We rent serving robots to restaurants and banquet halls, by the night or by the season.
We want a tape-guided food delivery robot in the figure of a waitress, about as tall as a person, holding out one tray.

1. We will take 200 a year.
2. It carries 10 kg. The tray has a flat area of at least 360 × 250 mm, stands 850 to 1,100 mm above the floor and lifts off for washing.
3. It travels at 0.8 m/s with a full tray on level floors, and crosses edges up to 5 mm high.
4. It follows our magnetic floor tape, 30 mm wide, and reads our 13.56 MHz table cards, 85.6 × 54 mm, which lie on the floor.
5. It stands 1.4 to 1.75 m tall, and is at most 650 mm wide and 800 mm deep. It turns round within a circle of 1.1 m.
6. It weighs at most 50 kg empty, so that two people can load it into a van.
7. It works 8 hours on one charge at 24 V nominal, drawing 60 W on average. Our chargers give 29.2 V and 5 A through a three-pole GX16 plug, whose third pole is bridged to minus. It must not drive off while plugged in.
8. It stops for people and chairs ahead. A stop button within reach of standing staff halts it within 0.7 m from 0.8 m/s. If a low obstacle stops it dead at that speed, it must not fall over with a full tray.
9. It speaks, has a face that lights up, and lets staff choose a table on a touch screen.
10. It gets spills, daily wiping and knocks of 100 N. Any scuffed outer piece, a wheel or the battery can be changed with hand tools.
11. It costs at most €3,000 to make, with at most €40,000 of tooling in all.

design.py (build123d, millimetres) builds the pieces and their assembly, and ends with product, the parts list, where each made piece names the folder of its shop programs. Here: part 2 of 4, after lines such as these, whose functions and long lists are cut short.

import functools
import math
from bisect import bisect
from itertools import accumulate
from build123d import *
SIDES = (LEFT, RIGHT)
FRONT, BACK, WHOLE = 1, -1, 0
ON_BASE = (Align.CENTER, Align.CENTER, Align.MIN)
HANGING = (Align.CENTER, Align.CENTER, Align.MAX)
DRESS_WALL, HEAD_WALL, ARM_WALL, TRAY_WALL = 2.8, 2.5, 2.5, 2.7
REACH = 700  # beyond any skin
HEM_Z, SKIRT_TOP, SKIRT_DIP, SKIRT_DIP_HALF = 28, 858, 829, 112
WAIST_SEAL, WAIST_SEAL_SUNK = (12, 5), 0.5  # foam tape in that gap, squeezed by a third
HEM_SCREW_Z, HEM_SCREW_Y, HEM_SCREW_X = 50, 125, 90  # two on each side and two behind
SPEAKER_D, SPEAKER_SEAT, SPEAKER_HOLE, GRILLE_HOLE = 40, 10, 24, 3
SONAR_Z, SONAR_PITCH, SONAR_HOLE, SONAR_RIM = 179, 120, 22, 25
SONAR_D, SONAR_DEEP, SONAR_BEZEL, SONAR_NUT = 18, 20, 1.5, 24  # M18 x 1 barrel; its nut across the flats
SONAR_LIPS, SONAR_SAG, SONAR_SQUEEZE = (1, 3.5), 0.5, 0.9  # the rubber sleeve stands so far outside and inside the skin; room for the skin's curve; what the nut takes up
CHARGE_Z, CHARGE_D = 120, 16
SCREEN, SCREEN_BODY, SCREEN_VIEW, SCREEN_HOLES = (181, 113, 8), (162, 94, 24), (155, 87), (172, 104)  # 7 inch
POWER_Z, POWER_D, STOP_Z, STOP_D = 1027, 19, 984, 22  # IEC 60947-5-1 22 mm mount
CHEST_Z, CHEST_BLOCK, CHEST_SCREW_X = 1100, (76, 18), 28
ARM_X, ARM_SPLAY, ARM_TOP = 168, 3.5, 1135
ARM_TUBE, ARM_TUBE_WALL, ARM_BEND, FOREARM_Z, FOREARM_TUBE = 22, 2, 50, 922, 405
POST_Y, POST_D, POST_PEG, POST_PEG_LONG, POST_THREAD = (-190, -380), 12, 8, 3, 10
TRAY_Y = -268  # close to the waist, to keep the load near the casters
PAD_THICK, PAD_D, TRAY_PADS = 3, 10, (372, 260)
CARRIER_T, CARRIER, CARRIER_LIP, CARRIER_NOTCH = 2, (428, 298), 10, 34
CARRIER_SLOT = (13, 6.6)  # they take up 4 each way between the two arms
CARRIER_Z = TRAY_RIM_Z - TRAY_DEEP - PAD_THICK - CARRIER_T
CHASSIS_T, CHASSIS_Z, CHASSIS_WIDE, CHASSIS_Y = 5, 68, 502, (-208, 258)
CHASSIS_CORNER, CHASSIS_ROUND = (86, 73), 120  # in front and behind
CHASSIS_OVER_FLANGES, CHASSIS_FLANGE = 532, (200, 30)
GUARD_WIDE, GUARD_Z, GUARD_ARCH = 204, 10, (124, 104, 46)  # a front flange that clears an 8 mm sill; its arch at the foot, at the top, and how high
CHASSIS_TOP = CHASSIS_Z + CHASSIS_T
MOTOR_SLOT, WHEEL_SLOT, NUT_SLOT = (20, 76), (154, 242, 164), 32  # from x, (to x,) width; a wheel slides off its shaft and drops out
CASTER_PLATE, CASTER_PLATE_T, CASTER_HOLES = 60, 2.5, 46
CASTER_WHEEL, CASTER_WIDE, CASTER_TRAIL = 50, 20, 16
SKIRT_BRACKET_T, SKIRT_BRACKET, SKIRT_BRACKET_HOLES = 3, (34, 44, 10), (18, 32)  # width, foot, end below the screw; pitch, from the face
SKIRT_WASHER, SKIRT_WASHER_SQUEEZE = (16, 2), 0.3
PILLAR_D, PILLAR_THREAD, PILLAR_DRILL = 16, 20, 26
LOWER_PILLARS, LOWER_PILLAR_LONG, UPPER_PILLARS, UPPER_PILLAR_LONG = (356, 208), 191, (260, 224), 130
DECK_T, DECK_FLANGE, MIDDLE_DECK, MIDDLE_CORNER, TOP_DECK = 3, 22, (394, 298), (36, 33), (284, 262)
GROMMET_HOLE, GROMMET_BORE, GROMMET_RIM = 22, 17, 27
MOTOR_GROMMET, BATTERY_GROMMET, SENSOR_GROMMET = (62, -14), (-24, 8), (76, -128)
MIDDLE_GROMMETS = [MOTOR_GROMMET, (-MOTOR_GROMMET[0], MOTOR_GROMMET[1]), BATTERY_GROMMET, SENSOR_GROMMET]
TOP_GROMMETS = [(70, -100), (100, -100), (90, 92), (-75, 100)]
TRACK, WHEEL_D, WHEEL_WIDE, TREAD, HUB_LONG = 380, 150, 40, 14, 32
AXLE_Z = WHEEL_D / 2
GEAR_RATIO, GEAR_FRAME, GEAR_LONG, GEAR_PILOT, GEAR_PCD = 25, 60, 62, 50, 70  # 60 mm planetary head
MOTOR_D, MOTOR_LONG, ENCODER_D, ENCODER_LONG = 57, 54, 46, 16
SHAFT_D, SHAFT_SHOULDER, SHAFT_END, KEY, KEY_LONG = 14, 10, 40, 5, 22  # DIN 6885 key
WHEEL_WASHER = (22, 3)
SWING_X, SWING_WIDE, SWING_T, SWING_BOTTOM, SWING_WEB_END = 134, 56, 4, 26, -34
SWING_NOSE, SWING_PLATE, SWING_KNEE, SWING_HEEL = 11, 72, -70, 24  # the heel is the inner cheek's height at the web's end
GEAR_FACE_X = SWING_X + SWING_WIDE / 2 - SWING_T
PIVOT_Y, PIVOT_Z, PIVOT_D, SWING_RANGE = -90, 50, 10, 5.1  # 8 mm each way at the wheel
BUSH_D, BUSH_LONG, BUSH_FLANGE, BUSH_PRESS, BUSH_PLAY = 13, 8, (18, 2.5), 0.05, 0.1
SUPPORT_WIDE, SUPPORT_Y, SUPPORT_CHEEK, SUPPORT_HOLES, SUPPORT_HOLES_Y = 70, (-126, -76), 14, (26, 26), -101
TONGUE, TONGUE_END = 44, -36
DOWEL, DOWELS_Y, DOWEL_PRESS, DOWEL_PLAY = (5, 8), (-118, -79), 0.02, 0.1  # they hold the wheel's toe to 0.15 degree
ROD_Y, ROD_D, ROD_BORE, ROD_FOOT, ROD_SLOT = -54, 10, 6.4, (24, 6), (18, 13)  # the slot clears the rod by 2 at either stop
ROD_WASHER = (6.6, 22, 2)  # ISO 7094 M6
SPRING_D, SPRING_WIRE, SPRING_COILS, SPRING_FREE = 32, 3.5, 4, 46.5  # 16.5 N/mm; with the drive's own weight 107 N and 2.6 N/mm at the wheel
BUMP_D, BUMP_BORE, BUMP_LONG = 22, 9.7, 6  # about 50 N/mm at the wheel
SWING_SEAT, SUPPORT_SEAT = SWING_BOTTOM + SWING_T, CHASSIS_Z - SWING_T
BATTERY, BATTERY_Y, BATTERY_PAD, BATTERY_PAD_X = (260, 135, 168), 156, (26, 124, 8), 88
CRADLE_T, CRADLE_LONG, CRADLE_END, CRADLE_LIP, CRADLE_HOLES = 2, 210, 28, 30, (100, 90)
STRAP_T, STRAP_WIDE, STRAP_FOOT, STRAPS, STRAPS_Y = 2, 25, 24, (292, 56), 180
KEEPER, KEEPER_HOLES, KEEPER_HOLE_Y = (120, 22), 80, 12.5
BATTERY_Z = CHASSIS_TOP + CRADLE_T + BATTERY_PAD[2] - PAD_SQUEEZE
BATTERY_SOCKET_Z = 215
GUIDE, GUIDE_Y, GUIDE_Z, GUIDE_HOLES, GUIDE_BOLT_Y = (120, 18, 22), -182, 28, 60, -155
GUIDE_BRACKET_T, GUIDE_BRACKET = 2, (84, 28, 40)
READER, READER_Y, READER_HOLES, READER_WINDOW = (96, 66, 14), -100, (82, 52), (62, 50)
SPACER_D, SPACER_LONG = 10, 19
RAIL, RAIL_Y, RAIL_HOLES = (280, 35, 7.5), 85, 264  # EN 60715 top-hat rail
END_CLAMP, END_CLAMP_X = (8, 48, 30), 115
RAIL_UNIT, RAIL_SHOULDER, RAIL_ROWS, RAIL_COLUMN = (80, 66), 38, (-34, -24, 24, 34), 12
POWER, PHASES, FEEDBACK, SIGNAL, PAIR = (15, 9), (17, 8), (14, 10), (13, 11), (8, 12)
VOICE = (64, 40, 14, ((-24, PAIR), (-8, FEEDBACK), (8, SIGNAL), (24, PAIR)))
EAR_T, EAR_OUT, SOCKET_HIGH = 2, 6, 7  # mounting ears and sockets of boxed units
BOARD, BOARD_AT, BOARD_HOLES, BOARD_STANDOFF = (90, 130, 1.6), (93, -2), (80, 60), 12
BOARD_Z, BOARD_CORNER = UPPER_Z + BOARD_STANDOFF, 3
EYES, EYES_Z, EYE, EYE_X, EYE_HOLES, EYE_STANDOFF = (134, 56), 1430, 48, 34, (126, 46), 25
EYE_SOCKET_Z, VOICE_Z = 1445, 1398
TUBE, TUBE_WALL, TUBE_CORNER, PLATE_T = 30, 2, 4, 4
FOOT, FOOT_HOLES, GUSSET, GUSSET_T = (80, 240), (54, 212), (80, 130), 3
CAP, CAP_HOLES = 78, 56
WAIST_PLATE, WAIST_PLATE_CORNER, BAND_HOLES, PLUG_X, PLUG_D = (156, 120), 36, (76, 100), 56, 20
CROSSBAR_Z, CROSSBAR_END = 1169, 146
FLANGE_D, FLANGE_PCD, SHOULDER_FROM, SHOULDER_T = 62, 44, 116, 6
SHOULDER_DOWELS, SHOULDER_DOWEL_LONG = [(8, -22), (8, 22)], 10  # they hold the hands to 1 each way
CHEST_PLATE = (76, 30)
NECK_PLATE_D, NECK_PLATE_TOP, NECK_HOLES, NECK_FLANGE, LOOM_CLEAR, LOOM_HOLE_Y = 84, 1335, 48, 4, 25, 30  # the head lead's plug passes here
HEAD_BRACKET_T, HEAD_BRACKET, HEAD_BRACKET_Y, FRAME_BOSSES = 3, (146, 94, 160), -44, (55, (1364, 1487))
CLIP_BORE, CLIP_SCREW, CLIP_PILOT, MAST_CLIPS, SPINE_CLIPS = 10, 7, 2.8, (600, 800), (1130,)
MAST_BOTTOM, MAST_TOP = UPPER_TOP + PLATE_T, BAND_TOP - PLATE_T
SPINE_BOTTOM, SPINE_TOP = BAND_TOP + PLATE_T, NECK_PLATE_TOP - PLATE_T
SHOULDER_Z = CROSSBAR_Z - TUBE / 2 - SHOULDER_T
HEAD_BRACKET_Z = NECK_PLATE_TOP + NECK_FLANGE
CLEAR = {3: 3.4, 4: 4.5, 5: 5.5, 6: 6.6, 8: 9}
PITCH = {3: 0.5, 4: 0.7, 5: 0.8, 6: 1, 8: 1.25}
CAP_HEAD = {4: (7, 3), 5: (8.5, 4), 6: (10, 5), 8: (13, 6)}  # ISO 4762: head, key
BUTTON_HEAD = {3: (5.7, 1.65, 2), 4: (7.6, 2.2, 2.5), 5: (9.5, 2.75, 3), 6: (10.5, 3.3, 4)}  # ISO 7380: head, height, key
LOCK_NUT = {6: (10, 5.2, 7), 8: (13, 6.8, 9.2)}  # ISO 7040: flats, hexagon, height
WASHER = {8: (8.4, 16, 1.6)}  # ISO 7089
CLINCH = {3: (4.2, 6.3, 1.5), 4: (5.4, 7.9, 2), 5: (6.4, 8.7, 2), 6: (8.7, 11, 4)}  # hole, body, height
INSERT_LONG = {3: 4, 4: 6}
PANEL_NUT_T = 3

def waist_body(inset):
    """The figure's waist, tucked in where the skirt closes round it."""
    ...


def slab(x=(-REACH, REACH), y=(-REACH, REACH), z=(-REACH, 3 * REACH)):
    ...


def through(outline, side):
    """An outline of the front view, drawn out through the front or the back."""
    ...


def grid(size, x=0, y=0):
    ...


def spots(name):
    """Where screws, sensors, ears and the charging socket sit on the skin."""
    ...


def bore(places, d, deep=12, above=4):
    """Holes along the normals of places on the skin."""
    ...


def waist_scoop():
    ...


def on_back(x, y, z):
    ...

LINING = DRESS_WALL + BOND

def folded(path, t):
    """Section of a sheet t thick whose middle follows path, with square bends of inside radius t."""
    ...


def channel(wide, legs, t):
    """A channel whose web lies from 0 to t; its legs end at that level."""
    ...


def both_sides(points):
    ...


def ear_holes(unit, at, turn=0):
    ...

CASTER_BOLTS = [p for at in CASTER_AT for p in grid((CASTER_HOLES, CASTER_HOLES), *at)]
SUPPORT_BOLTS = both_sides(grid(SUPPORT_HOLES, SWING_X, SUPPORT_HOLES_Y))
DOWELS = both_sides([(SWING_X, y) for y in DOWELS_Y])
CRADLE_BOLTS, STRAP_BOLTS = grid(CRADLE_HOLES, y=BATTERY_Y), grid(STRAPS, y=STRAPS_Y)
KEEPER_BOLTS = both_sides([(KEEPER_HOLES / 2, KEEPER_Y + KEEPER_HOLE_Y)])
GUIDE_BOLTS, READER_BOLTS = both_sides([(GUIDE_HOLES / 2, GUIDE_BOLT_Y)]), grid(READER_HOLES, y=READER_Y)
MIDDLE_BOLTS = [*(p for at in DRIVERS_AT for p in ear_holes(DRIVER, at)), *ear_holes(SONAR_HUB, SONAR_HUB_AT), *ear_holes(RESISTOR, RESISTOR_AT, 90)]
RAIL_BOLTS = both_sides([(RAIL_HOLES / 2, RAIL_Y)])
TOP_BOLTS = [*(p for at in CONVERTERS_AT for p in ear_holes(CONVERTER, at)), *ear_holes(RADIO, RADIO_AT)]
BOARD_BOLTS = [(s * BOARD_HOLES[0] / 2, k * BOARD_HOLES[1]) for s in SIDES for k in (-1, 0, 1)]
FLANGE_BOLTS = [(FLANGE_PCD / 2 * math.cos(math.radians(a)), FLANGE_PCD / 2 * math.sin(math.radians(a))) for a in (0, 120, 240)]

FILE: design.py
GEAR_BOLTS = grid((GEAR_PCD / math.sqrt(2),) * 2)
POSTS_AT = [(s * (ARM_X - y * math.sin(math.radians(ARM_SPLAY))), y * math.cos(math.radians(ARM_SPLAY))) for s in SIDES for y in POST_Y]
GUIDE_GROMMET = (0, GUIDE_Y)


def skirt_brackets():
    return along(spots("hem"), SKIRT_WASHER_SQUEEZE - SKIRT_WASHER[1] - DRESS_WALL)


def skirt_bracket_bolts():
    pitch, back = SKIRT_BRACKET_HOLES
    return [tuple((place * Pos(s * pitch / 2, 0, -back)).position)[:2] for place in skirt_brackets() for s in SIDES]


def make_chassis():
    """Its front flange is a tip guard: two feet, 64 ahead of the casters' contact, meet low obstacles first and catch the robot if it pitches forward."""
    x, (front, back), (cut_x, cut_y) = CHASSIS_WIDE / 2, CHASSIS_Y, CHASSIS_CORNER
    half = [(x - cut_x, front), (x, front + cut_y), (x, back)]
    with BuildPart() as part:
        with BuildSketch() as plate:
            Polygon(*half, *[(-u, v) for u, v in half[::-1]], align=None)
            fillet([v for v in plate.vertices() if v.Y < 0], 20)
            fillet([v for v in plate.vertices() if v.Y > 0], CHASSIS_ROUND)
        extrude(amount=CHASSIS_T)
        extrude(Plane.XZ * channel(CHASSIS_OVER_FLANGES, CHASSIS_T - CHASSIS_FLANGE[1], CHASSIS_T), amount=CHASSIS_FLANGE[0] / 2, both=True)
        guard_y, (foot, top, high) = front - 1.5 * CHASSIS_T, GUARD_ARCH
        extrude(Plane.YZ * folded([(front + CHASSIS_T, CHASSIS_T / 2), (guard_y, CHASSIS_T / 2), (guard_y, GUARD_Z - CHASSIS_Z)], CHASSIS_T), amount=GUARD_WIDE / 2, both=True)
        with BuildSketch(Plane.XZ.offset(-front)) as arch:  # it keeps the steel away from tape and guide sensor
            Polygon(*[(s * wide / 2, z - CHASSIS_Z) for s, wide, z in ((-1, foot, GUARD_Z), (1, foot, GUARD_Z), (1, top, high), (-1, top, high))], align=None)
            fillet(arch.vertices().group_by(Axis.Y)[-1], 8)
        extrude(amount=3 * CHASSIS_T, mode=Mode.SUBTRACT)
        fillet(part.edges().filter_by(Axis.Y).group_by(Axis.Z)[0], 6)
        with BuildSketch() as slots:  # the wheels and gearmotors hang through these
            for s in SIDES:
                with Locations((s * (MOTOR_SLOT[0] + WHEEL_SLOT[1]) / 2, 0)):
                    Rectangle(WHEEL_SLOT[1] - MOTOR_SLOT[0], MOTOR_SLOT[1])
                with Locations((s * (WHEEL_SLOT[0] + WHEEL_SLOT[1]) / 2, 0)):
                    Rectangle(WHEEL_SLOT[1] - WHEEL_SLOT[0], WHEEL_SLOT[2])
                with Locations((s * (SWING_X + NUT_SLOT / 2), ROD_Y - NUT_SLOT / 2)):  # round the droop nut
                    Rectangle(2 * NUT_SLOT, -ROD_Y, align=(Align.CENTER, Align.MIN))
            fillet(slots.vertices(), 4)
            with Locations((0, READER_Y)):
                RectangleRounded(*READER_WINDOW, 8)
        extrude(amount=CHASSIS_T, mode=Mode.SUBTRACT)
        for places, d in ((CASTER_BOLTS, CLINCH[6][0]), (CRADLE_BOLTS + STRAP_BOLTS + KEEPER_BOLTS + skirt_bracket_bolts(), CLINCH[5][0]), (GUIDE_BOLTS, CLINCH[4][0]),
                          (grid(LOWER_PILLARS), CLEAR[8]), (SUPPORT_BOLTS, CLEAR[6]), (DOWELS, DOWEL[0] + DOWEL_PLAY), (READER_BOLTS, CLEAR[4]), ([GUIDE_GROMMET], GROMMET_HOLE)):
            with Locations(*places):
                Hole(d / 2)
    return part.part


def make_skirt_bracket():
    """It hangs under the chassis. Its origin lies on the face toward the skirt, at the screw; y points up."""
    (wide, foot, end), (pitch, back), t = SKIRT_BRACKET, SKIRT_BRACKET_HOLES, SKIRT_BRACKET_T
    top = CHASSIS_Z - HEM_SCREW_Z
    with BuildPart() as part:
        extrude(Plane.YZ * folded([(top - t / 2, -foot), (top - t / 2, -t / 2), (-end, -t / 2)], t), amount=wide / 2, both=True)
        fillet(part.edges().filter_by(Axis.Z).group_by(Axis.Y)[0], 6)
        Hole(CLINCH[5][0] / 2)
        with BuildSketch(Plane.XZ.offset(-top)), Locations(*both_sides([(pitch / 2, -back)])):
            Circle(CLEAR[5] / 2)
        extrude(amount=t, mode=Mode.SUBTRACT)
    return part.part


def make_middle_deck():
    (wide, long), (cut_x, cut_y) = MIDDLE_DECK, MIDDLE_CORNER
    x, y = wide / 2 - 2 * DECK_T, long / 2
    with BuildPart() as part:
        with BuildSketch():
            Polygon(*[(i * u, j * v) for i, j in ((1, 1), (-1, 1), (-1, -1), (1, -1)) for u, v in [(x, y - cut_y), (x - cut_x, y)][::i * j]], align=None)
        extrude(amount=DECK_T)
        extrude(Plane.XZ * channel(wide, DECK_T - DECK_FLANGE, DECK_T), amount=y - cut_y, both=True)
        for places, d in ((grid(LOWER_PILLARS) + grid(UPPER_PILLARS), CLEAR[8]), (MIDDLE_BOLTS + RAIL_BOLTS, CLINCH[4][0]), (MIDDLE_GROMMETS, GROMMET_HOLE)):
            with Locations(*places):
                Hole(d / 2)
    return part.part


def make_top_deck():
    with BuildPart() as part:
        extrude(Plane.YZ * channel(TOP_DECK[1], DECK_T - DECK_FLANGE, DECK_T), amount=TOP_DECK[0] / 2, both=True)
        for places, d in ((grid(UPPER_PILLARS) + grid(FOOT_HOLES), CLEAR[8]), (TOP_BOLTS, CLINCH[4][0]), (TOP_GROMMETS, GROMMET_HOLE),
                          ([(BOARD_AT[0] + x, BOARD_AT[1] + y) for x, y in BOARD_BOLTS], CLINCH[3][0])):
            with Locations(*places):
                Hole(d / 2)
    return part.part


def make_left_swing():
    """Swing bracket: a trough whose outer cheek rises to carry the gearhead. Its origin lies on the wheel's axis, midway between its cheeks."""
    x, bottom, pivot = (SWING_WIDE - SWING_T) / 2, SWING_BOTTOM - AXLE_Z, PIVOT_Z - AXLE_Z
    nose, cheek, half, web = PIVOT_Y - SWING_NOSE - 2, pivot + SWING_NOSE, SWING_PLATE / 2, bottom + SWING_T / 2
    with BuildPart() as part:
        extrude(Plane.XZ * folded([(-x, cheek), (-x, web), (x, web), (x, half)], SWING_T), amount=-nose, both=True)
        with BuildSketch(Plane.YZ) as side:
            Polygon((half, bottom - 1), (half, half), (-half, half), (SWING_KNEE, cheek), (nose, cheek), (nose, bottom - 1), align=None)
            fillet([v for v in side.vertices() if v.Y > bottom], 8)
        extrude(amount=SWING_WIDE, both=True, mode=Mode.INTERSECT)
        with BuildSketch(Plane.YZ):  # the inner cheek falls away under the chassis, and ends before the gearhead
            Polygon((SWING_WEB_END, bottom - 1), (REACH, bottom - 1), (REACH, half), (PIVOT_Y, half), (PIVOT_Y, cheek + 2), (SWING_WEB_END, bottom + SWING_HEEL), align=None)
        extrude(amount=-SWING_WIDE, mode=Mode.SUBTRACT)
        with BuildSketch(Plane.YZ):
            Circle(GEAR_PILOT / 2 + 0.15)
            with Locations(*GEAR_BOLTS):
                Circle(CLEAR[5] / 2)
            with Locations((PIVOT_Y, pivot)):
                Circle(BUSH_D / 2)
        extrude(amount=SWING_WIDE, both=True, mode=Mode.SUBTRACT)
        with Locations((0, ROD_Y, bottom + SWING_T)):
            Hole(CLEAR[6] / 2, SWING_T + 1)
    return part.part


def make_right_swing():
    with BuildPart() as part:
        add(make_left_swing().mirror(Plane.YZ))
    return part.part


def make_swing_support():
    """A fork under the chassis. Its tongue seats the spring and meets both stops. Its origin lies on the web's underside, under the axle."""
    (front, back), pivot = SUPPORT_Y, PIVOT_Z - SUPPORT_SEAT
    with BuildPart() as part:
        extrude(Plane.XZ.offset(-front) * channel(SUPPORT_WIDE, pivot - SUPPORT_CHEEK, SWING_T), amount=back - front, dir=(0, 1, 0))
        fillet(part.edges().filter_by(Axis.X).group_by(Axis.Z)[0], 10)
        with BuildSketch() as tongue:
            with Locations((0, TONGUE_END)):
                Rectangle(TONGUE, TONGUE_END - back, align=(Align.CENTER, Align.MAX))
            fillet(tongue.vertices().group_by(Axis.Y)[-1], 8)
            with Locations((0, ROD_Y)):
                SlotOverall(*ROD_SLOT, rotation=90, mode=Mode.SUBTRACT)
        extrude(amount=SWING_T)
        with BuildSketch(Plane.YZ), Locations((PIVOT_Y, pivot)):
            Circle(PIVOT_D / 2)
        extrude(amount=SUPPORT_WIDE, both=True, mode=Mode.SUBTRACT)
        for places, d in ((grid(SUPPORT_HOLES, y=SUPPORT_HOLES_Y), CLINCH[6][0]), ([(0, y) for y in DOWELS_Y], DOWEL[0] - DOWEL_PRESS)):
            with Locations(*places):
                Hole(d / 2)
    return part.part


def make_guide_bracket():
    """Aluminium, so as not to bend the tape's field. Its origin lies under the chassis, on the face that carries the sensor."""
    (wide, long, drop), t = GUIDE_BRACKET, GUIDE_BRACKET_T
    with BuildPart() as part:
        extrude(Plane.YZ * folded([(long, -t / 2), (t / 2, -t / 2), (t / 2, -drop)], t), amount=wide / 2, both=True)
        with Locations(*[(x, y - GUIDE_Y - GUIDE[1] / 2) for x, y in GUIDE_BOLTS]):
            Hole(CLEAR[4] / 2)
        with BuildSketch(Plane.XZ), Locations(*both_sides([(GUIDE_HOLES / 2, GUIDE_Z + GUIDE[2] / 2 - CHASSIS_Z + 1)])):
            SlotCenterToCenter(10, CLEAR[4], rotation=90)
        extrude(amount=2 * t, both=True, mode=Mode.SUBTRACT)
    return part.part


def make_battery_cradle():
    """Open behind: with the keeper off and the straps undone, the battery slides out."""
    t, front = CRADLE_T, -(BATTERY[1] + 1 + CRADLE_T) / 2
    with BuildPart() as part:
        extrude(Plane.YZ * folded([(front, CRADLE_LIP), (front, t / 2), (BATTERY[1] / 2 - 1, t / 2)], t), amount=CRADLE_LONG / 2, both=True)
        extrude(Plane.XZ.offset(BATTERY_Y - STRAPS_Y) * channel(BATTERY[0] + 1 + 2 * CRADLE_T, CRADLE_LIP, CRADLE_T), amount=CRADLE_END / 2, both=True)
        fillet([edge for edge in part.edges().group_by(Axis.Z)[-1] if edge.length < 2 * CRADLE_T], 6)
        with Locations(*grid(CRADLE_HOLES)):
            Hole(CLEAR[5] / 2)
    return part.part


def make_battery_keeper():
    """Its origin lies on the chassis, on the face toward the battery."""
    (wide, foot), t = KEEPER, CRADLE_T
    with BuildPart() as part:
        extrude(Plane.YZ * folded([(foot, t / 2), (t / 2, t / 2), (t / 2, CRADLE_LIP)], t), amount=wide / 2, both=True)
        fillet(part.edges().filter_by(Axis.Y).group_by(Axis.Z)[-1], 6)
        with Locations(*both_sides([(KEEPER_HOLES / 2, KEEPER_HOLE_Y)])):
            Hole(CLEAR[5] / 2)
    return part.part


def make_battery_pad():
    with BuildPart() as part:
        with BuildSketch():
            RectangleRounded(*BATTERY_PAD[:2], 3)
        extrude(amount=BATTERY_PAD[2])
    return part.part


def make_battery_strap():
    t = STRAP_T
    x, top = (BATTERY[0] + t) / 2 + 0.5, BATTERY_Z + BATTERY[2] - CHASSIS_TOP + t / 2
    half = [(x + STRAP_FOOT, t / 2), (x, t / 2), (x, top)]
    with BuildPart() as part:
        extrude(Plane.XZ * folded(half + [(-u, v) for u, v in half[::-1]], t), amount=STRAP_WIDE / 2, both=True)
        with Locations(*both_sides([(STRAPS[0] / 2, 0)])):
            Hole(CLEAR[5] / 2)
    return part.part


def make_plate(size, corner, *holes, t=PLATE_T):
    with BuildPart() as part:
        with BuildSketch():
            Circle(size / 2) if corner is None else RectangleRounded(*size, corner)
        extrude(amount=t)
        for places, d in holes:
            with Locations(*places):
                Hole(d / 2)
    return part.part


def make_mast_foot():
    return make_plate(FOOT, 10, (grid(FOOT_HOLES), CLEAR[8]), ([(0, 0)], 12))


def make_mast_cap():
    return make_plate((CAP, CAP), 12, (grid((CAP_HOLES, CAP_HOLES)), CLINCH[6][0]), ([(0, 0)], 12))


def make_waist_plate():
    return make_plate(WAIST_PLATE, WAIST_PLATE_CORNER, (grid((CAP_HOLES, CAP_HOLES)), CLEAR[6]), (grid(BAND_HOLES), CLEAR[4]), ([(0, 0)], 12),
                      (both_sides([(PLUG_X, 0)]), PLUG_D + 0.4))


def make_chest_plate():
    return make_plate(CHEST_PLATE, 6, (both_sides([(CHEST_SCREW_X, 0)]), CLEAR[4]))


def make_neck_plate():
    """The head lead lies in a notch behind."""
    with BuildPart() as part:
        add(make_plate(NECK_PLATE_D, None, (grid((NECK_HOLES, NECK_HOLES)), 4), ([(0, 0)], 12)))
        with BuildSketch(), Locations((0, LOOM_HOLE_Y + GROMMET_HOLE / 2)):
            SlotCenterToCenter(GROMMET_HOLE, GROMMET_HOLE, rotation=90)
        extrude(amount=PLATE_T, mode=Mode.SUBTRACT)
    return part.part


def make_arm_flange():
    """The dowels' seats are reamed after welding, in a jig that holds the arm by its posts and so sets its splay."""
    return make_plate(FLANGE_D, None, (FLANGE_BOLTS, CLINCH[6][0]), ([(0, 0)], ARM_TUBE + 0.3), (SHOULDER_DOWELS, DOWEL[0] - DOWEL_PRESS), t=SHOULDER_T)


def make_shoulder_plate():
    """The dowels' holes of both shoulders are reamed after welding, in one jig."""
    with BuildPart() as part:
        with BuildSketch() as plate:
            Circle(FLANGE_D / 2)
            Rectangle(ARM_X - SHOULDER_FROM, FLANGE_D, align=(Align.MAX, Align.CENTER))
            fillet(plate.vertices().group_by(Axis.X)[0], 6)
        extrude(amount=SHOULDER_T)
        for places, d in ((FLANGE_BOLTS, CLEAR[6]), (SHOULDER_DOWELS, DOWEL[0] + DOWEL_PLAY)):
            with Locations(*places):
                Hole(d / 2)
    return part.part


def make_gusset():
    (long, high), land = GUSSET, 8
    with BuildPart() as part:
        with BuildSketch():
            Polygon((land, 0), (long, 0), (long, land), (land, high), (0, high), (0, land), align=None)
        extrude(amount=GUSSET_T)
    return part.part


def make_head_bracket():
    """Its origin lies on the neck's top; the upright carries face, eyes and voice module."""
    (wide, long, high), t, face = HEAD_BRACKET, HEAD_BRACKET_T, HEAD_BRACKET_Y
    level = EYES_Z - HEAD_BRACKET_Z
    with BuildPart() as part:
        extrude(Plane.YZ * folded([(face + long, t / 2), (face + t / 2, t / 2), (face + t / 2, high)], t), amount=wide / 2, both=True)
        fillet(part.edges().filter_by(Axis.Y).group_by(Axis.Z)[-1], 8)
        fillet(part.edges().filter_by(Axis.Z).group_by(Axis.Y)[-1], 30)
        for places, d in ((grid((NECK_HOLES, NECK_HOLES)), CLEAR[4]), ([(0, LOOM_HOLE_Y)], GROMMET_HOLE)):
            with Locations(*places):
                Hole(d / 2)
        with BuildSketch(Plane.XZ.offset(-face)):
            for places, d in ((both_sides([(FRAME_BOSSES[0], z - HEAD_BRACKET_Z) for z in FRAME_BOSSES[1]]), CLEAR[4]), (grid(EYE_HOLES, y=level), CLINCH[3][0]),
                              (ear_holes(VOICE, (0, VOICE_Z - HEAD_BRACKET_Z)), CLINCH[4][0]), ([(0, EYE_SOCKET_Z - HEAD_BRACKET_Z)], GROMMET_HOLE)):
                with Locations(*places):
                    Circle(d / 2)
        extrude(amount=-t, mode=Mode.SUBTRACT)
    return part.part


def make_tray_carrier():
    """A full plate: 10 kg on its middle dish it by 3 and stress it to 65 MPa. Four low lips stiffen it and keep the tray in its place."""
    (wide, long), t = CARRIER, CARRIER_T
    with BuildPart() as part:
        with BuildSketch():
            RectangleRounded(wide - 6 * t, long - 6 * t, 18)
        extrude(amount=t)
        extrude(Plane.XZ * channel(wide, CARRIER_LIP, t), amount=long / 2 - CARRIER_NOTCH, both=True)
        extrude(Plane.YZ * channel(long, CARRIER_LIP, t), amount=wide / 2 - CARRIER_NOTCH, both=True)
        fillet([edge for edge in part.edges().group_by(Axis.Z)[-1] if edge.length < 2 * t], 4)
        with BuildSketch(), Locations(*[(x, y - TRAY_Y) for x, y in POSTS_AT]):
            SlotOverall(*CARRIER_SLOT)
        extrude(amount=t, mode=Mode.SUBTRACT)
    return part.part


# ================================================================ Tubes

def make_square_tube(long, *holes):
    """Its holes, in the wall toward +x, take the screws of cable clips."""
    with BuildPart() as part:
        with BuildSketch():
            RectangleRounded(TUBE, TUBE, TUBE_CORNER)
            RectangleRounded(TUBE - 2 * TUBE_WALL, TUBE - 2 * TUBE_WALL, TUBE_CORNER - TUBE_WALL, mode=Mode.SUBTRACT)
        extrude(amount=long)
        for z in holes:
            with Locations(Plane.YZ.offset(TUBE / 2)), Locations((CLIP_SCREW, z)):
                Hole(CLIP_PILOT / 2, 2 * TUBE_WALL)
    return part.part


def make_mast():
    return make_square_tube(MAST_TOP - MAST_BOTTOM, *(z - MAST_BOTTOM for z in MAST_CLIPS))


def make_spine():
    return make_square_tube(SPINE_TOP - SPINE_BOTTOM, *(z - SPINE_BOTTOM for z in SPINE_CLIPS))


def make_crossbar():
    return make_square_tube(CROSSBAR_END - TUBE / 2)


ARM_TUBE_TOP = SHOULDER_Z - 1


def make_arm_tube():
    with BuildPart() as part:
        with BuildLine(Plane.YZ) as path:
            FilletPolyline((0, ARM_TUBE_TOP), (0, FOREARM_Z), (-FOREARM_TUBE, FOREARM_Z), radius=ARM_BEND)
        with BuildSketch(Plane.XY.offset(ARM_TUBE_TOP)):
            Circle(ARM_TUBE / 2)
            Circle(ARM_TUBE / 2 - ARM_TUBE_WALL, mode=Mode.SUBTRACT)
        sweep(path=path.line)
        with Locations(*[(0, y, FOREARM_Z) for y in POST_Y]):
            Cylinder(POST_PEG / 2 + 0.1, ARM_TUBE, align=ON_BASE, mode=Mode.SUBTRACT)
    return part.part


def make_sleeve(outside, inside, long):
    with BuildPart() as part:
        Cylinder(outside / 2, long, align=ON_BASE)
        Hole(inside / 2)
    return part.part


def stop_level(across, turn, z):
    """Height at rest of a disc on the spring rod, whose far edge meets the tongue's face at z when the wheel has risen by turn."""
    turn = math.radians(turn)
    return round(PIVOT_Z + (z - PIVOT_Z - (ROD_Y - PIVOT_Y + across / 2) * math.sin(turn)) / math.cos(turn), 1)


BUMP_Z = stop_level(BUMP_D, SWING_RANGE, SUPPORT_SEAT) - BUMP_LONG
DROOP_Z = stop_level(ROD_WASHER[1], -SWING_RANGE, CHASSIS_Z)


def make_bump_stop():
    """A rubber ring on the rod's shoulder: it ends the wheel's rise."""
    return make_sleeve(BUMP_D, BUMP_BORE, BUMP_LONG)


def make_spring():
    return make_sleeve(SPRING_D, SPRING_D - 2 * SPRING_WIRE, SUPPORT_SEAT - SWING_SEAT)


# ================================================================ Turned pieces

def revolved(*outline):
    """A round body about z from its outline of (diameter, z)."""
    with BuildPart() as part:
        with BuildSketch(Plane.XZ):
            Polygon(*[(d / 2, z) for d, z in outline], align=None)
        revolve(axis=Axis.Z)
    return part.part


def tapped_hole(d, thread, drilled):
    """A blind tapped hole down from z = 0, with its chamfer and the drill's point."""
    core = round(d - PITCH[d] + 0.01, 1)
    return revolved((0, 0), (d + 1, 0), (d, -0.5), (d, -thread), (core, -thread), (core, -drilled), (0, -drilled - core / 2 / math.tan(math.radians(59))))


def make_pillar(long):
    hole = tapped_hole(8, PILLAR_THREAD, PILLAR_DRILL)
    with BuildPart() as part:
        Cylinder(PILLAR_D / 2, long, align=ON_BASE)
        chamfer(part.edges().filter_by(GeomType.CIRCLE), 0.5)
        with Locations((0, 0, long), Rot(180, 0, 0)):
            add(hole, mode=Mode.SUBTRACT)
    return part.part


def make_lower_pillar():
    return make_pillar(LOWER_PILLAR_LONG)


def make_upper_pillar():
    return make_pillar(UPPER_PILLAR_LONG)


ROD_LONG, ROD_SHOULDER = DROOP_Z - SWING_SEAT, BUMP_Z - SWING_SEAT


def make_spring_rod():
    """A distance tube, bolted through to the swing. Its foot centres the spring, its shoulder carries the bump stop and its length sets the droop."""
    foot, high = ROD_FOOT
    return revolved((ROD_BORE, 0), (foot - 1, 0), (foot, 0.5), (foot, high), (BUMP_D, high + 1), (BUMP_D, ROD_SHOULDER), (ROD_D, ROD_SHOULDER),
                    (ROD_D, ROD_LONG - 0.3), (ROD_D - 0.6, ROD_LONG), (ROD_BORE, ROD_LONG))


def make_pivot_bush():
    """Its flange stands on z = 0, and its body is pressed in below."""
    (flange, thick), body, inside = BUSH_FLANGE, BUSH_D + BUSH_PRESS, PIVOT_D + BUSH_PLAY
    return revolved((inside + 0.6, -BUSH_LONG), (body - 1, -BUSH_LONG), (body, 0.5 - BUSH_LONG), (body, 0), (flange, 0), (flange, thick),
                    (inside + 0.6, thick), (inside, thick - 0.3), (inside, 0.3 - BUSH_LONG))


def make_wheel_washer():
    with BuildPart() as part:
        Cylinder(WHEEL_WASHER[0] / 2, WHEEL_WASHER[1], align=ON_BASE)
        chamfer(part.edges().sort_by(Axis.Z)[-1], 0.5)
        Hole(CLEAR[5] / 2)
    return part.part


def make_reader_spacer():
    return make_sleeve(SPACER_D, CLEAR[4], SPACER_LONG)


POST_HIGH = CARRIER_Z - FOREARM_Z - ARM_TUBE / 2


def make_tray_post():
    """Its peg sits in the arm's tube, where it is welded."""
    hole = tapped_hole(5, POST_THREAD, POST_THREAD + 4)
    with BuildPart() as part:
        Cylinder(POST_D / 2, POST_HIGH, align=ON_BASE)
        Cylinder(POST_PEG / 2, POST_PEG_LONG, align=HANGING)
        chamfer([part.faces().sort_by(Axis.Z)[k].edge() for k in (0, -1)], 0.5)
        with Locations((0, 0, POST_HIGH)):
            add(hole, mode=Mode.SUBTRACT)
    return part.part


def make_main_board():
    with BuildPart() as part:
        with BuildSketch():
            RectangleRounded(*BOARD[:2], BOARD_CORNER)
            with Locations(*BOARD_BOLTS):
                Circle(1.6, mode=Mode.SUBTRACT)
        extrude(amount=BOARD[2])
    return part.part


# ================================================================ Standard parts

def hexagon(flats, low, high):
    with BuildPart() as part:
        with BuildSketch(Plane.XY.offset(low)):
            RegularPolygon(flats / 2, 6, major_radius=False)
        extrude(amount=high - low)
    return part.part


def shank(d, long):
    return [(0, -long), (d - 1.2 * PITCH[d], -long), (d, 0.6 * PITCH[d] - long), (d, 0)]


def cap_screw(d, long):
    head, key = CAP_HEAD[d]
    return revolved(*shank(d, long), (head, 0), (head, 0.9 * d), (0.9 * head, d), (0, d)) - hexagon(key, 0.45 * d, d)


def button_screw(d, long):
    head, high, key = BUTTON_HEAD[d]
    return revolved(*shank(d, long), (head, 0), (head, 0.15 * high), (0.8 * head, 0.6 * high), (0.5 * head, high), (0, high)) - hexagon(key, 0.3 * high, high)


def tapping_screw():
    return revolved((0, -9.5), (0.7, -9.5), (3.5, -6.7), (3.5, 0), (6.6, 0), (6.6, 1.7), (4.5, 2.9), (0, 2.9))


def shoulder_screw():
    """ISO 7379, 10 x 70 with M8."""
    body, long = PIVOT_D - 0.04, SUPPORT_WIDE
    return revolved((0, -long - 13), (6.5, -long - 13), (8, -long - 12.2), (8, -long), (body, -long), (body, 0), (16, 0), (16, 6.4), (14.8, 7), (0, 7)) - hexagon(5, 3, 7)


def lock_nut(d):
    flats, body, high = LOCK_NUT[d]
    with BuildPart() as part:
        add(hexagon(flats, 0, body))
        Cylinder(0.47 * flats, high, align=ON_BASE)
        Hole(d / 2)
    return part.part


def dowel(d, long):
    return revolved((0, 0), (d - 1, 0), (d, 0.5), (d, long - 0.5), (d - 1, long), (0, long))


def rod_washer():
    inside, outside, thick = ROD_WASHER
    return make_sleeve(outside, inside, thick)


def washer(d):
    inside, outside, thick = WASHER[d]
    return make_sleeve(outside, inside, thick)


def clinch_nut(d):
    hole, body, high = CLINCH[d]
    return revolved((d, -0.9), (hole, -0.9), (hole, 0), (body, 0), (body, high), (d, high))


def insert(d):
    return revolved((d, -INSERT_LONG[d]), (d + 1, -INSERT_LONG[d]), (d + 1, 0), (d, 0))


def standoff(long):
    return make_sleeve(CLINCH[3][0], 3, long)


def panel_nut(d, flats=None):
    with BuildPart() as part:
        add(hexagon(flats or d + 4, 0, PANEL_NUT_T))
        Hole(d / 2)
    return part.part


def grommet(t):
    """Its groove grips a sheet of that thickness, which lies under z = 0."""
    return revolved((GROMMET_BORE, -t - 2), (GROMMET_HOLE - 1, -t - 2), (GROMMET_HOLE + 2, -t), (GROMMET_HOLE, -t), (GROMMET_HOLE, 0), (GROMMET_RIM, 0), (GROMMET_RIM - 2, 2), (GROMMET_BORE, 2))


def skirt_washer():
    return make_sleeve(SKIRT_WASHER[0], CLEAR[5], SKIRT_WASHER[1])


def waist_seal():
    """Foam tape round the band, just under the skirt's edge."""
    wide, thick = WAIST_SEAL
    under_edge = lambda drop: Pos(0, 0, -drop) * (slab(z=(0, SKIRT_TOP)) - through(waist_scoop(), FRONT))
    with BuildPart() as part:
        add(waist_body(LINING - thick) & under_edge(WAIST_SEAL_SUNK))
        add([under_edge(WAIST_SEAL_SUNK + wide), waist_body(LINING)], mode=Mode.SUBTRACT)
    return part.part


def tray_pad():
    return revolved((0, 0), (PAD_D, 0), (PAD_D, -PAD_THICK), (0, -PAD_THICK))


CLIP_CENTRE = (CLIP_BORE / 2 + 1, -5)


def cable_clip():
    """A nylon P-clip; its tab lies on x = 0."""
    with BuildPart() as part:
        with BuildSketch():
            with Locations((0, CLIP_CENTRE[1])):
                Rectangle(2, CLIP_SCREW + 4.5 - CLIP_CENTRE[1], align=Align.MIN)
            with Locations(CLIP_CENTRE):
                Circle(CLIP_BORE / 2 + 0.9)
                Circle(CLIP_BORE / 2, mode=Mode.SUBTRACT)
        extrude(amount=5, both=True)
        with Locations(Plane.YZ.offset(2)), Locations((CLIP_SCREW, 0)):
            Hole(2)
    return part.part


# ================================================================ Bought drive units. Their z axis points out along the axle from the gearhead's face.

RUN = 0.06  # play on the diameter in the bought units

GEAR_BACK, MOTOR_BACK = -GEAR_LONG, -GEAR_LONG - MOTOR_LONG
OUTPUT_BEARING, ROTOR_BEARING = (17, 35, 10), (8, 22, 7)  # 6003-2RS and 608-2Z
OUTPUT_BEARINGS_Z, ROTOR_BEARINGS_Z = (-14, -26), (GEAR_BACK - ROTOR_BEARING[2], MOTOR_BACK)
STATOR, STATOR_Z = (51, 27, 32), MOTOR_BACK + 11
CARRIER_FACE, SUN_D = -56, 11
MOTOR_SOCKETS_Z = (GEAR_BACK - 14, GEAR_BACK - 40)


def socket(kind=SIGNAL):
    """A shrouded socket with a key, standing on z = 0."""
    (wide, deep), wall = kind, 1
    with BuildPart() as part:
        Box(wide, deep, SOCKET_HIGH, align=ON_BASE)
        with BuildSketch(Plane.XY.offset(1)):
            Rectangle(wide - 2 * wall, deep - 2 * wall)
            with Locations((0, deep / 2)):
                Rectangle(3, 3 * wall)
        extrude(amount=SOCKET_HIGH, mode=Mode.SUBTRACT)
    return part.part


def gearhead():
    room = revolved((0, 3), (OUTPUT_BEARING[0] + 1, 3), (OUTPUT_BEARING[0] + 1, 1), (28, 1), (28, -4), (OUTPUT_BEARING[1], -4), (OUTPUT_BEARING[1], -26),
                    (30, -26), (30, -28), (48, -28), (48, GEAR_BACK + 4), (16, GEAR_BACK + 4), (16, GEAR_BACK), (0, GEAR_BACK))
    with BuildPart() as part:
        with BuildSketch():
            RectangleRounded(GEAR_FRAME, GEAR_FRAME, 4)
        extrude(amount=-18)
        Cylinder(GEAR_FRAME / 2 - 0.5, GEAR_LONG, align=HANGING)
        Cylinder(GEAR_PILOT / 2, 3, align=ON_BASE)
        add(room, mode=Mode.SUBTRACT)
        with Locations(*GEAR_BOLTS):
            Hole(2.5, 12)
    return part.part


def keyway(low):
    with BuildPart() as part:
        with BuildSketch(Plane.XZ.offset(-low)), Locations((0, (SHAFT_SHOULDER + SHAFT_END) / 2)):
            SlotOverall(KEY_LONG, KEY, rotation=90)
        extrude(amount=-KEY)
    return part.part


def wheel_key():
    return keyway(SHAFT_D / 2 - 3)


def gearhead_shaft():
    """Output shaft with its planet carrier."""
    seat = OUTPUT_BEARING[0] - RUN
    with BuildPart() as part:
        add(revolved((0, CARRIER_FACE + 12), (SUN_D + 1, CARRIER_FACE + 12), (SUN_D + 1, CARRIER_FACE), (46, CARRIER_FACE), (46, -29), (22, -29), (22, -26.05), (seat, -26.05), (seat, SHAFT_SHOULDER),
                     (SHAFT_D, SHAFT_SHOULDER), (SHAFT_D, SHAFT_END - 0.5), (SHAFT_D - 1, SHAFT_END), (0, SHAFT_END)))
        add(wheel_key(), mode=Mode.SUBTRACT)
        with Locations((0, 0, SHAFT_END)):
            Hole(2.5, 14)
    return part.part


def bearing(size):
    inside, outside, wide = size
    step = (outside - inside) / 4
    return revolved(*[(d, z) for z, dip, way in ((0, 0.4, 1), (wide, wide - 0.4, -1))
                      for d, z in [(inside, z), (inside + step, z), (inside + step, dip), (outside - step, dip), (outside - step, z), (outside, z)][::way]])


def shaft_seal():
    return revolved((OUTPUT_BEARING[0], -3.5), (28, -3.5), (28, 1), (OUTPUT_BEARING[0], 1))


def motor_case():
    bearing_d, wide = ROTOR_BEARING[1:]
    plugs = [socket(FEEDBACK), socket(PHASES)]
    with BuildPart() as part:
        add(revolved((bearing_d, GEAR_BACK), (MOTOR_D, GEAR_BACK), (MOTOR_D, MOTOR_BACK), (bearing_d, MOTOR_BACK), (bearing_d, MOTOR_BACK + wide),
                     (STATOR[0], MOTOR_BACK + wide), (STATOR[0], GEAR_BACK - wide), (bearing_d, GEAR_BACK - wide)))
        for plug, z in zip(plugs, MOTOR_SOCKETS_Z):
            with Locations(Pos(0, MOTOR_D / 2 - 0.9, z) * Rot(-90, 0, 0)):
                add(plug)
    return part.part


def motor_rotor():
    """Shaft with sun pinion, magnets and code disc."""
    shaft, magnets, end = ROTOR_BEARING[0] - RUN, STATOR[1] - 1, MOTOR_BACK - 9
    return revolved((0, CARRIER_FACE + 11.5), (SUN_D, CARRIER_FACE + 11.5), (SUN_D, GEAR_BACK + 0.05), (shaft, GEAR_BACK + 0.05), (shaft, STATOR_Z + STATOR[2]), (magnets, STATOR_Z + STATOR[2]),
                    (magnets, STATOR_Z), (shaft, STATOR_Z), (shaft, MOTOR_BACK - 0.05), (11, MOTOR_BACK - 0.05), (11, end + 1), (34, end + 1), (34, end), (0, end))


def encoder():
    end = MOTOR_BACK - ENCODER_LONG
    return revolved((ENCODER_D - 5, MOTOR_BACK), (ENCODER_D, MOTOR_BACK), (ENCODER_D, end + 2), (ENCODER_D - 4, end), (0, end), (0, end + 4), (ENCODER_D - 5, end + 4))


WHEEL_FACE = (TRACK - WHEEL_WIDE) / 2 - GEAR_FACE_X
RIM_D = WHEEL_D - 2 * TREAD


def wheel_hub():
    low, high, boss, web = WHEEL_FACE, WHEEL_FACE + WHEEL_WIDE, SHAFT_SHOULDER + HUB_LONG, WHEEL_FACE + 16
    inside = SHAFT_D + 0.02
    with BuildPart() as part:
        add(revolved((inside + 1, SHAFT_SHOULDER), (32, SHAFT_SHOULDER), (34, web), (RIM_D - 8, web), (RIM_D - 6, low), (RIM_D, low), (RIM_D, high), (RIM_D - 6, high),
                     (RIM_D - 8, web + 6), (34, web + 6), (32, boss), (inside, boss), (inside, SHAFT_SHOULDER + 0.5)))
        with BuildSketch():
            Rectangle(KEY + 0.02, SHAFT_D / 2 + 2.3, align=(Align.CENTER, Align.MIN))
            with PolarLocations(37, 6):
                Circle(12)
        extrude(amount=high, mode=Mode.SUBTRACT)
    return part.part


def wheel_tyre():
    with BuildPart() as part:
        with Locations((0, 0, WHEEL_FACE)):
            Cylinder(WHEEL_D / 2, WHEEL_WIDE, align=ON_BASE)
        fillet(part.edges().filter_by(GeomType.CIRCLE), 6)
        Hole(RIM_D / 2)
    return part.part


CASTER_CROWN = (CHASSIS_Z - 13, CHASSIS_Z - 7)


def caster_plate():
    """Top plate, upper race and king pin. The caster's origin lies on the floor under the pin."""
    low, high = CASTER_CROWN
    with BuildPart() as part:
        with BuildSketch(Plane.XY.offset(CHASSIS_Z)):
            RectangleRounded(CASTER_PLATE, CASTER_PLATE, 6)
            with Locations(*grid((CASTER_HOLES, CASTER_HOLES))):
                Circle(CLEAR[6] / 2, mode=Mode.SUBTRACT)
        extrude(amount=-CASTER_PLATE_T)
        add(revolved((0, low - 3), (20, low - 3), (20, low - 0.05), (12, low - 0.05), (12, high + 0.02), (42, high + 0.02), (42, CHASSIS_Z - 1), (0, CHASSIS_Z - 1)))
    return part.part


def caster_fork():
    (low, high), axle, gap = CASTER_CROWN, CASTER_WHEEL / 2, CASTER_WIDE + 0.4
    with BuildPart() as part:
        with BuildSketch(Plane.YZ) as leg:
            Polygon((-16, low + 1), (CASTER_TRAIL - 6, axle - 8), (CASTER_TRAIL + 9, axle - 8), (16, low + 1), align=None)
            fillet(leg.vertices().group_by(Axis.Y)[0], 6)
        extrude(amount=gap / 2 + 2.5, both=True)
        extrude(leg.sketch, amount=gap / 2, both=True, mode=Mode.SUBTRACT)
        add(revolved((12 + RUN, low), (42, low), (42, high), (12 + RUN, high)))
        with Locations((0, CASTER_TRAIL, axle)):
            Cylinder(4, gap + 8, rotation=(0, 90, 0))
    return part.part


def caster_wheel():
    with BuildPart() as part:
        Cylinder(CASTER_WHEEL / 2, CASTER_WIDE)
        fillet(part.edges().filter_by(GeomType.CIRCLE), 4)
        Hole(4 + RUN / 2)
    return part.part


# ================================================================ Bought electrics

def battery():
    """Both poles lie in one keyed socket."""
    plug = socket(POWER)
    with BuildPart() as part:
        Box(*BATTERY, align=ON_BASE)
        fillet(part.edges(), 4)
        with Locations(Pos(BATTERY_GROMMET[0], -BATTERY[1] / 2, BATTERY_SOCKET_Z - BATTERY_Z) * Rot(90, 0, 0)):
            add(plug)
    return part.part


def boxed(unit, fins=0):
    """A unit in a case with two mounting ears and a row of sockets on top."""
    long, wide, high, sockets = unit
    plugs = [Pos(x, 0, high) * socket(kind) for x, kind in sockets]
    with BuildPart() as part:
        with BuildSketch():
            RectangleRounded(long + 4 * EAR_OUT, min(wide, 24), 3)
        extrude(amount=EAR_T)
        Box(long, wide, high, align=ON_BASE)
        with Locations(*ear_holes(unit, (0, 0))):
            Hole(CLEAR[4] / 2)
        add(plugs)
        if fins:
            with Locations(*[(0, s * (wide / 2 - 4 * k - 3), high) for s in SIDES for k in range(fins)]):
                Box(long, 2, 6, align=HANGING, mode=Mode.SUBTRACT)
    return part.part


def rail():
    long, wide, high = RAIL
    half = [(wide / 2, high - 0.5), (13, high - 0.5), (13, 0.5)]
    with BuildPart() as part:
        extrude(Plane.YZ * folded(half + [(-u, v) for u, v in half[::-1]], 1), amount=long / 2, both=True)
        with Locations(*both_sides([(RAIL_HOLES / 2, 0)])):
            Hole(CLEAR[4] / 2)
    return part.part


def rail_columns(wide):
    return (-RAIL_COLUMN, 0, RAIL_COLUMN) if wide > 30 else (0,)


def rail_body(wide, long, *top):
    """A body that clips over the rail's flanges, whose top is z = 0."""
    edge = RAIL[1] / 2
    half = [(edge + 0.1, 0), (edge + 0.1, -1.05), (edge - 0.6, -1.05), (edge + 0.4, -3.5), (long / 2, -3.5), *top]
    with BuildPart() as part:
        with BuildSketch(Plane.YZ):
            Polygon(*half, *[(-u, v) for u, v in half[::-1]], align=None)
        extrude(amount=wide / 2, both=True)
    return part.part


def end_clamp():
    wide, long, high = END_CLAMP
    return rail_body(wide, long, (long / 2, high / 2), (long / 4, high))


def rail_unit(wide, lever=False):
    """A module whose push-in terminals open upward."""
    long, high = RAIL_UNIT
    with BuildPart() as part:
        add(rail_body(wide, long, (long / 2, RAIL_SHOULDER), (17, RAIL_SHOULDER), (17, high)))
        with Locations(*[(x, y, RAIL_SHOULDER) for x in rail_columns(wide) for y in RAIL_ROWS]):
            Hole(3.5, 8)
        if lever:
            with Locations((0, 6, high)):
                Box(wide - 6, 6, 9, align=ON_BASE)
    return part.part


def guide_sensor():
    plug = socket()
    with BuildPart() as part:
        Box(*GUIDE, align=ON_BASE)
        fillet(part.edges().filter_by(Axis.Z), 2)
        with Locations((0, 0, GUIDE[2])):
            add(plug)
        add(bore([on_back(s * GUIDE_HOLES / 2, GUIDE[1] / 2, GUIDE[2] / 2) for s in SIDES], 4, 10), mode=Mode.SUBTRACT)
    return part.part


def card_reader():
    plug = socket()
    with BuildPart() as part:
        Box(*READER, align=HANGING)
        fillet(part.edges().filter_by(Axis.Z), 5)
        add(plug)
        with Locations(*grid(READER_HOLES)):
            Hole(2, 10)
    return part.part


def sonar_sleeve():
    """It keeps the sensor's ringing out of the skin, which lies under z = 0."""
    lip, groove, back = SONAR_LIPS[0], -DRESS_WALL - SONAR_SAG, -DRESS_WALL - SONAR_LIPS[1]
    return revolved((SONAR_D, back), (SONAR_HOLE, back), (SONAR_HOLE + 2, back + 1), (SONAR_HOLE + 2, groove), (SONAR_HOLE, groove), (SONAR_HOLE, 0),
                    (SONAR_RIM, 0), (SONAR_RIM, lip), (SONAR_D, lip))


def sonar():
    """Its bezel stands on z = 0. Bezel and nut are both wider than the skirt's hole, and clamp the sleeve's lips on the skin."""
    return revolved((0, 3 - SONAR_DEEP), (6, 3 - SONAR_DEEP), (6, -SONAR_DEEP), (10, -SONAR_DEEP), (10, -15), (SONAR_D, -15), (SONAR_D, 0),
                    (SONAR_RIM, 0), (SONAR_RIM, SONAR_BEZEL / 2), (SONAR_RIM - 2, SONAR_BEZEL), (SONAR_D - 2, SONAR_BEZEL), (SONAR_D - 2, SONAR_BEZEL - 0.5), (0, SONAR_BEZEL - 0.5))


def touch_screen():
    """Its bezel stands on z = 0."""
    plug = socket()
    with BuildPart() as part:
        with BuildSketch():
            RectangleRounded(*SCREEN[:2], 5)
        extrude(amount=SCREEN[2])
        chamfer(part.faces().sort_by(Axis.Z)[-1].edges(), 1)
        with BuildSketch():
            RectangleRounded(*SCREEN_BODY[:2], 8)
        extrude(amount=-SCREEN_BODY[2])
        with Locations((0, 0, SCREEN[2])):
            Box(*SCREEN_VIEW, 1.5, align=HANGING, mode=Mode.SUBTRACT)
        with Locations(*grid(SCREEN_HOLES)):
            Cylinder(1.5, 6.5, align=ON_BASE, mode=Mode.SUBTRACT)
        with Locations(Pos(50, 0, -SCREEN_BODY[2]) * Rot(180, 0, 0)):
            add(plug)
    return part.part


def screen_glass():
    with BuildPart() as part:
        with Locations((0, 0, SCREEN[2] - 1.5)):
            Box(*SCREEN_VIEW, 1, align=ON_BASE)
    return part.part


THREADED, PANEL_DEEP = 12, 20


def panel_body(d, *head):
    """A part with a threaded barrel for a panel's hole and a keyed socket behind it."""
    return revolved((0, 4 - PANEL_DEEP), (d - 5, 4 - PANEL_DEEP), (d - 5, -PANEL_DEEP), (d - 2, -PANEL_DEEP), (d - 2, -THREADED), (d, -THREADED), (d, 0), *head)


def power_button():
    return panel_body(POWER_D, (22, 0), (22, 1), (20, 2), (15, 2), (15, 1.5), (13, 1.5), (13, 2.5), (0, 2.5))


def stop_button():
    return panel_body(STOP_D, (30, 0), (30, 8), (20, 10), (20, 15), (40, 15), (40, 21), (32, 26), (0, 28))


def circular_socket(d):
    return panel_body(d, (d + 4, 0), (d + 4, 2), (d, 2), (d, 7), (d - 3, 7), (d - 3, 1), (0, 1))


def socket_cap():
    """Rubber, pushed on the charging socket's barrel."""
    inside, outside = CHARGE_D - 0.2, CHARGE_D + 4
    return revolved((inside, 2), (outside, 2), (outside, 7), (outside + 2, 7.5), (outside + 2, 9), (outside, 10), (0, 10), (0, 7.5), (inside, 7.5))


def eye_display():
    """Two LED matrices on a board that stands on z = 0."""
    plug = socket()
    with BuildPart() as part:
        with BuildSketch():
            RectangleRounded(*EYES, 3)
            with Locations(*grid(EYE_HOLES)):
                Circle(1.6, mode=Mode.SUBTRACT)
        extrude(amount=BOARD[2])
        with Locations(*both_sides([(EYE_X, 0)])):
            Box(EYE, EYE, 9, align=ON_BASE)
        with Locations(Pos(0, EYE_SOCKET_Z - EYES_Z) * Rot(180, 0, 0)):
            add(plug)
    return part.part


def speaker():
    """Its rim lies under z = 0."""
    return revolved((0, -15), (20, -15), (20, -8), (SPEAKER_D - 6, -3), (SPEAKER_D, -3), (SPEAKER_D, 0), (SPEAKER_D - 5, 0), (12, -4), (0, -2.5))


# ================================================================ Places. A fastener comes from the side to which its z axis points.

def up(places, z):
    return [Pos(x, y, z) for x, y in places]


def down(places, z):
    return [Pos(x, y, z) * Rot(180, 0, 0) for x, y in places]


def along(places, *shifts, flip=False):
    return [place * Pos(0, 0, z) * Rot(180 * flip, 0, 0) for place in places for z in shifts]


def on_front(x, y, z):
    return Pos(x, y, z) * Rot(90, 0, 0)


def across(s, x, y, z):
    """A place on the side s whose z axis points out along the axle."""
    return Plane((s * x, y, z), x_dir=(0, s, 0), z_dir=(s, 0, 0)).location
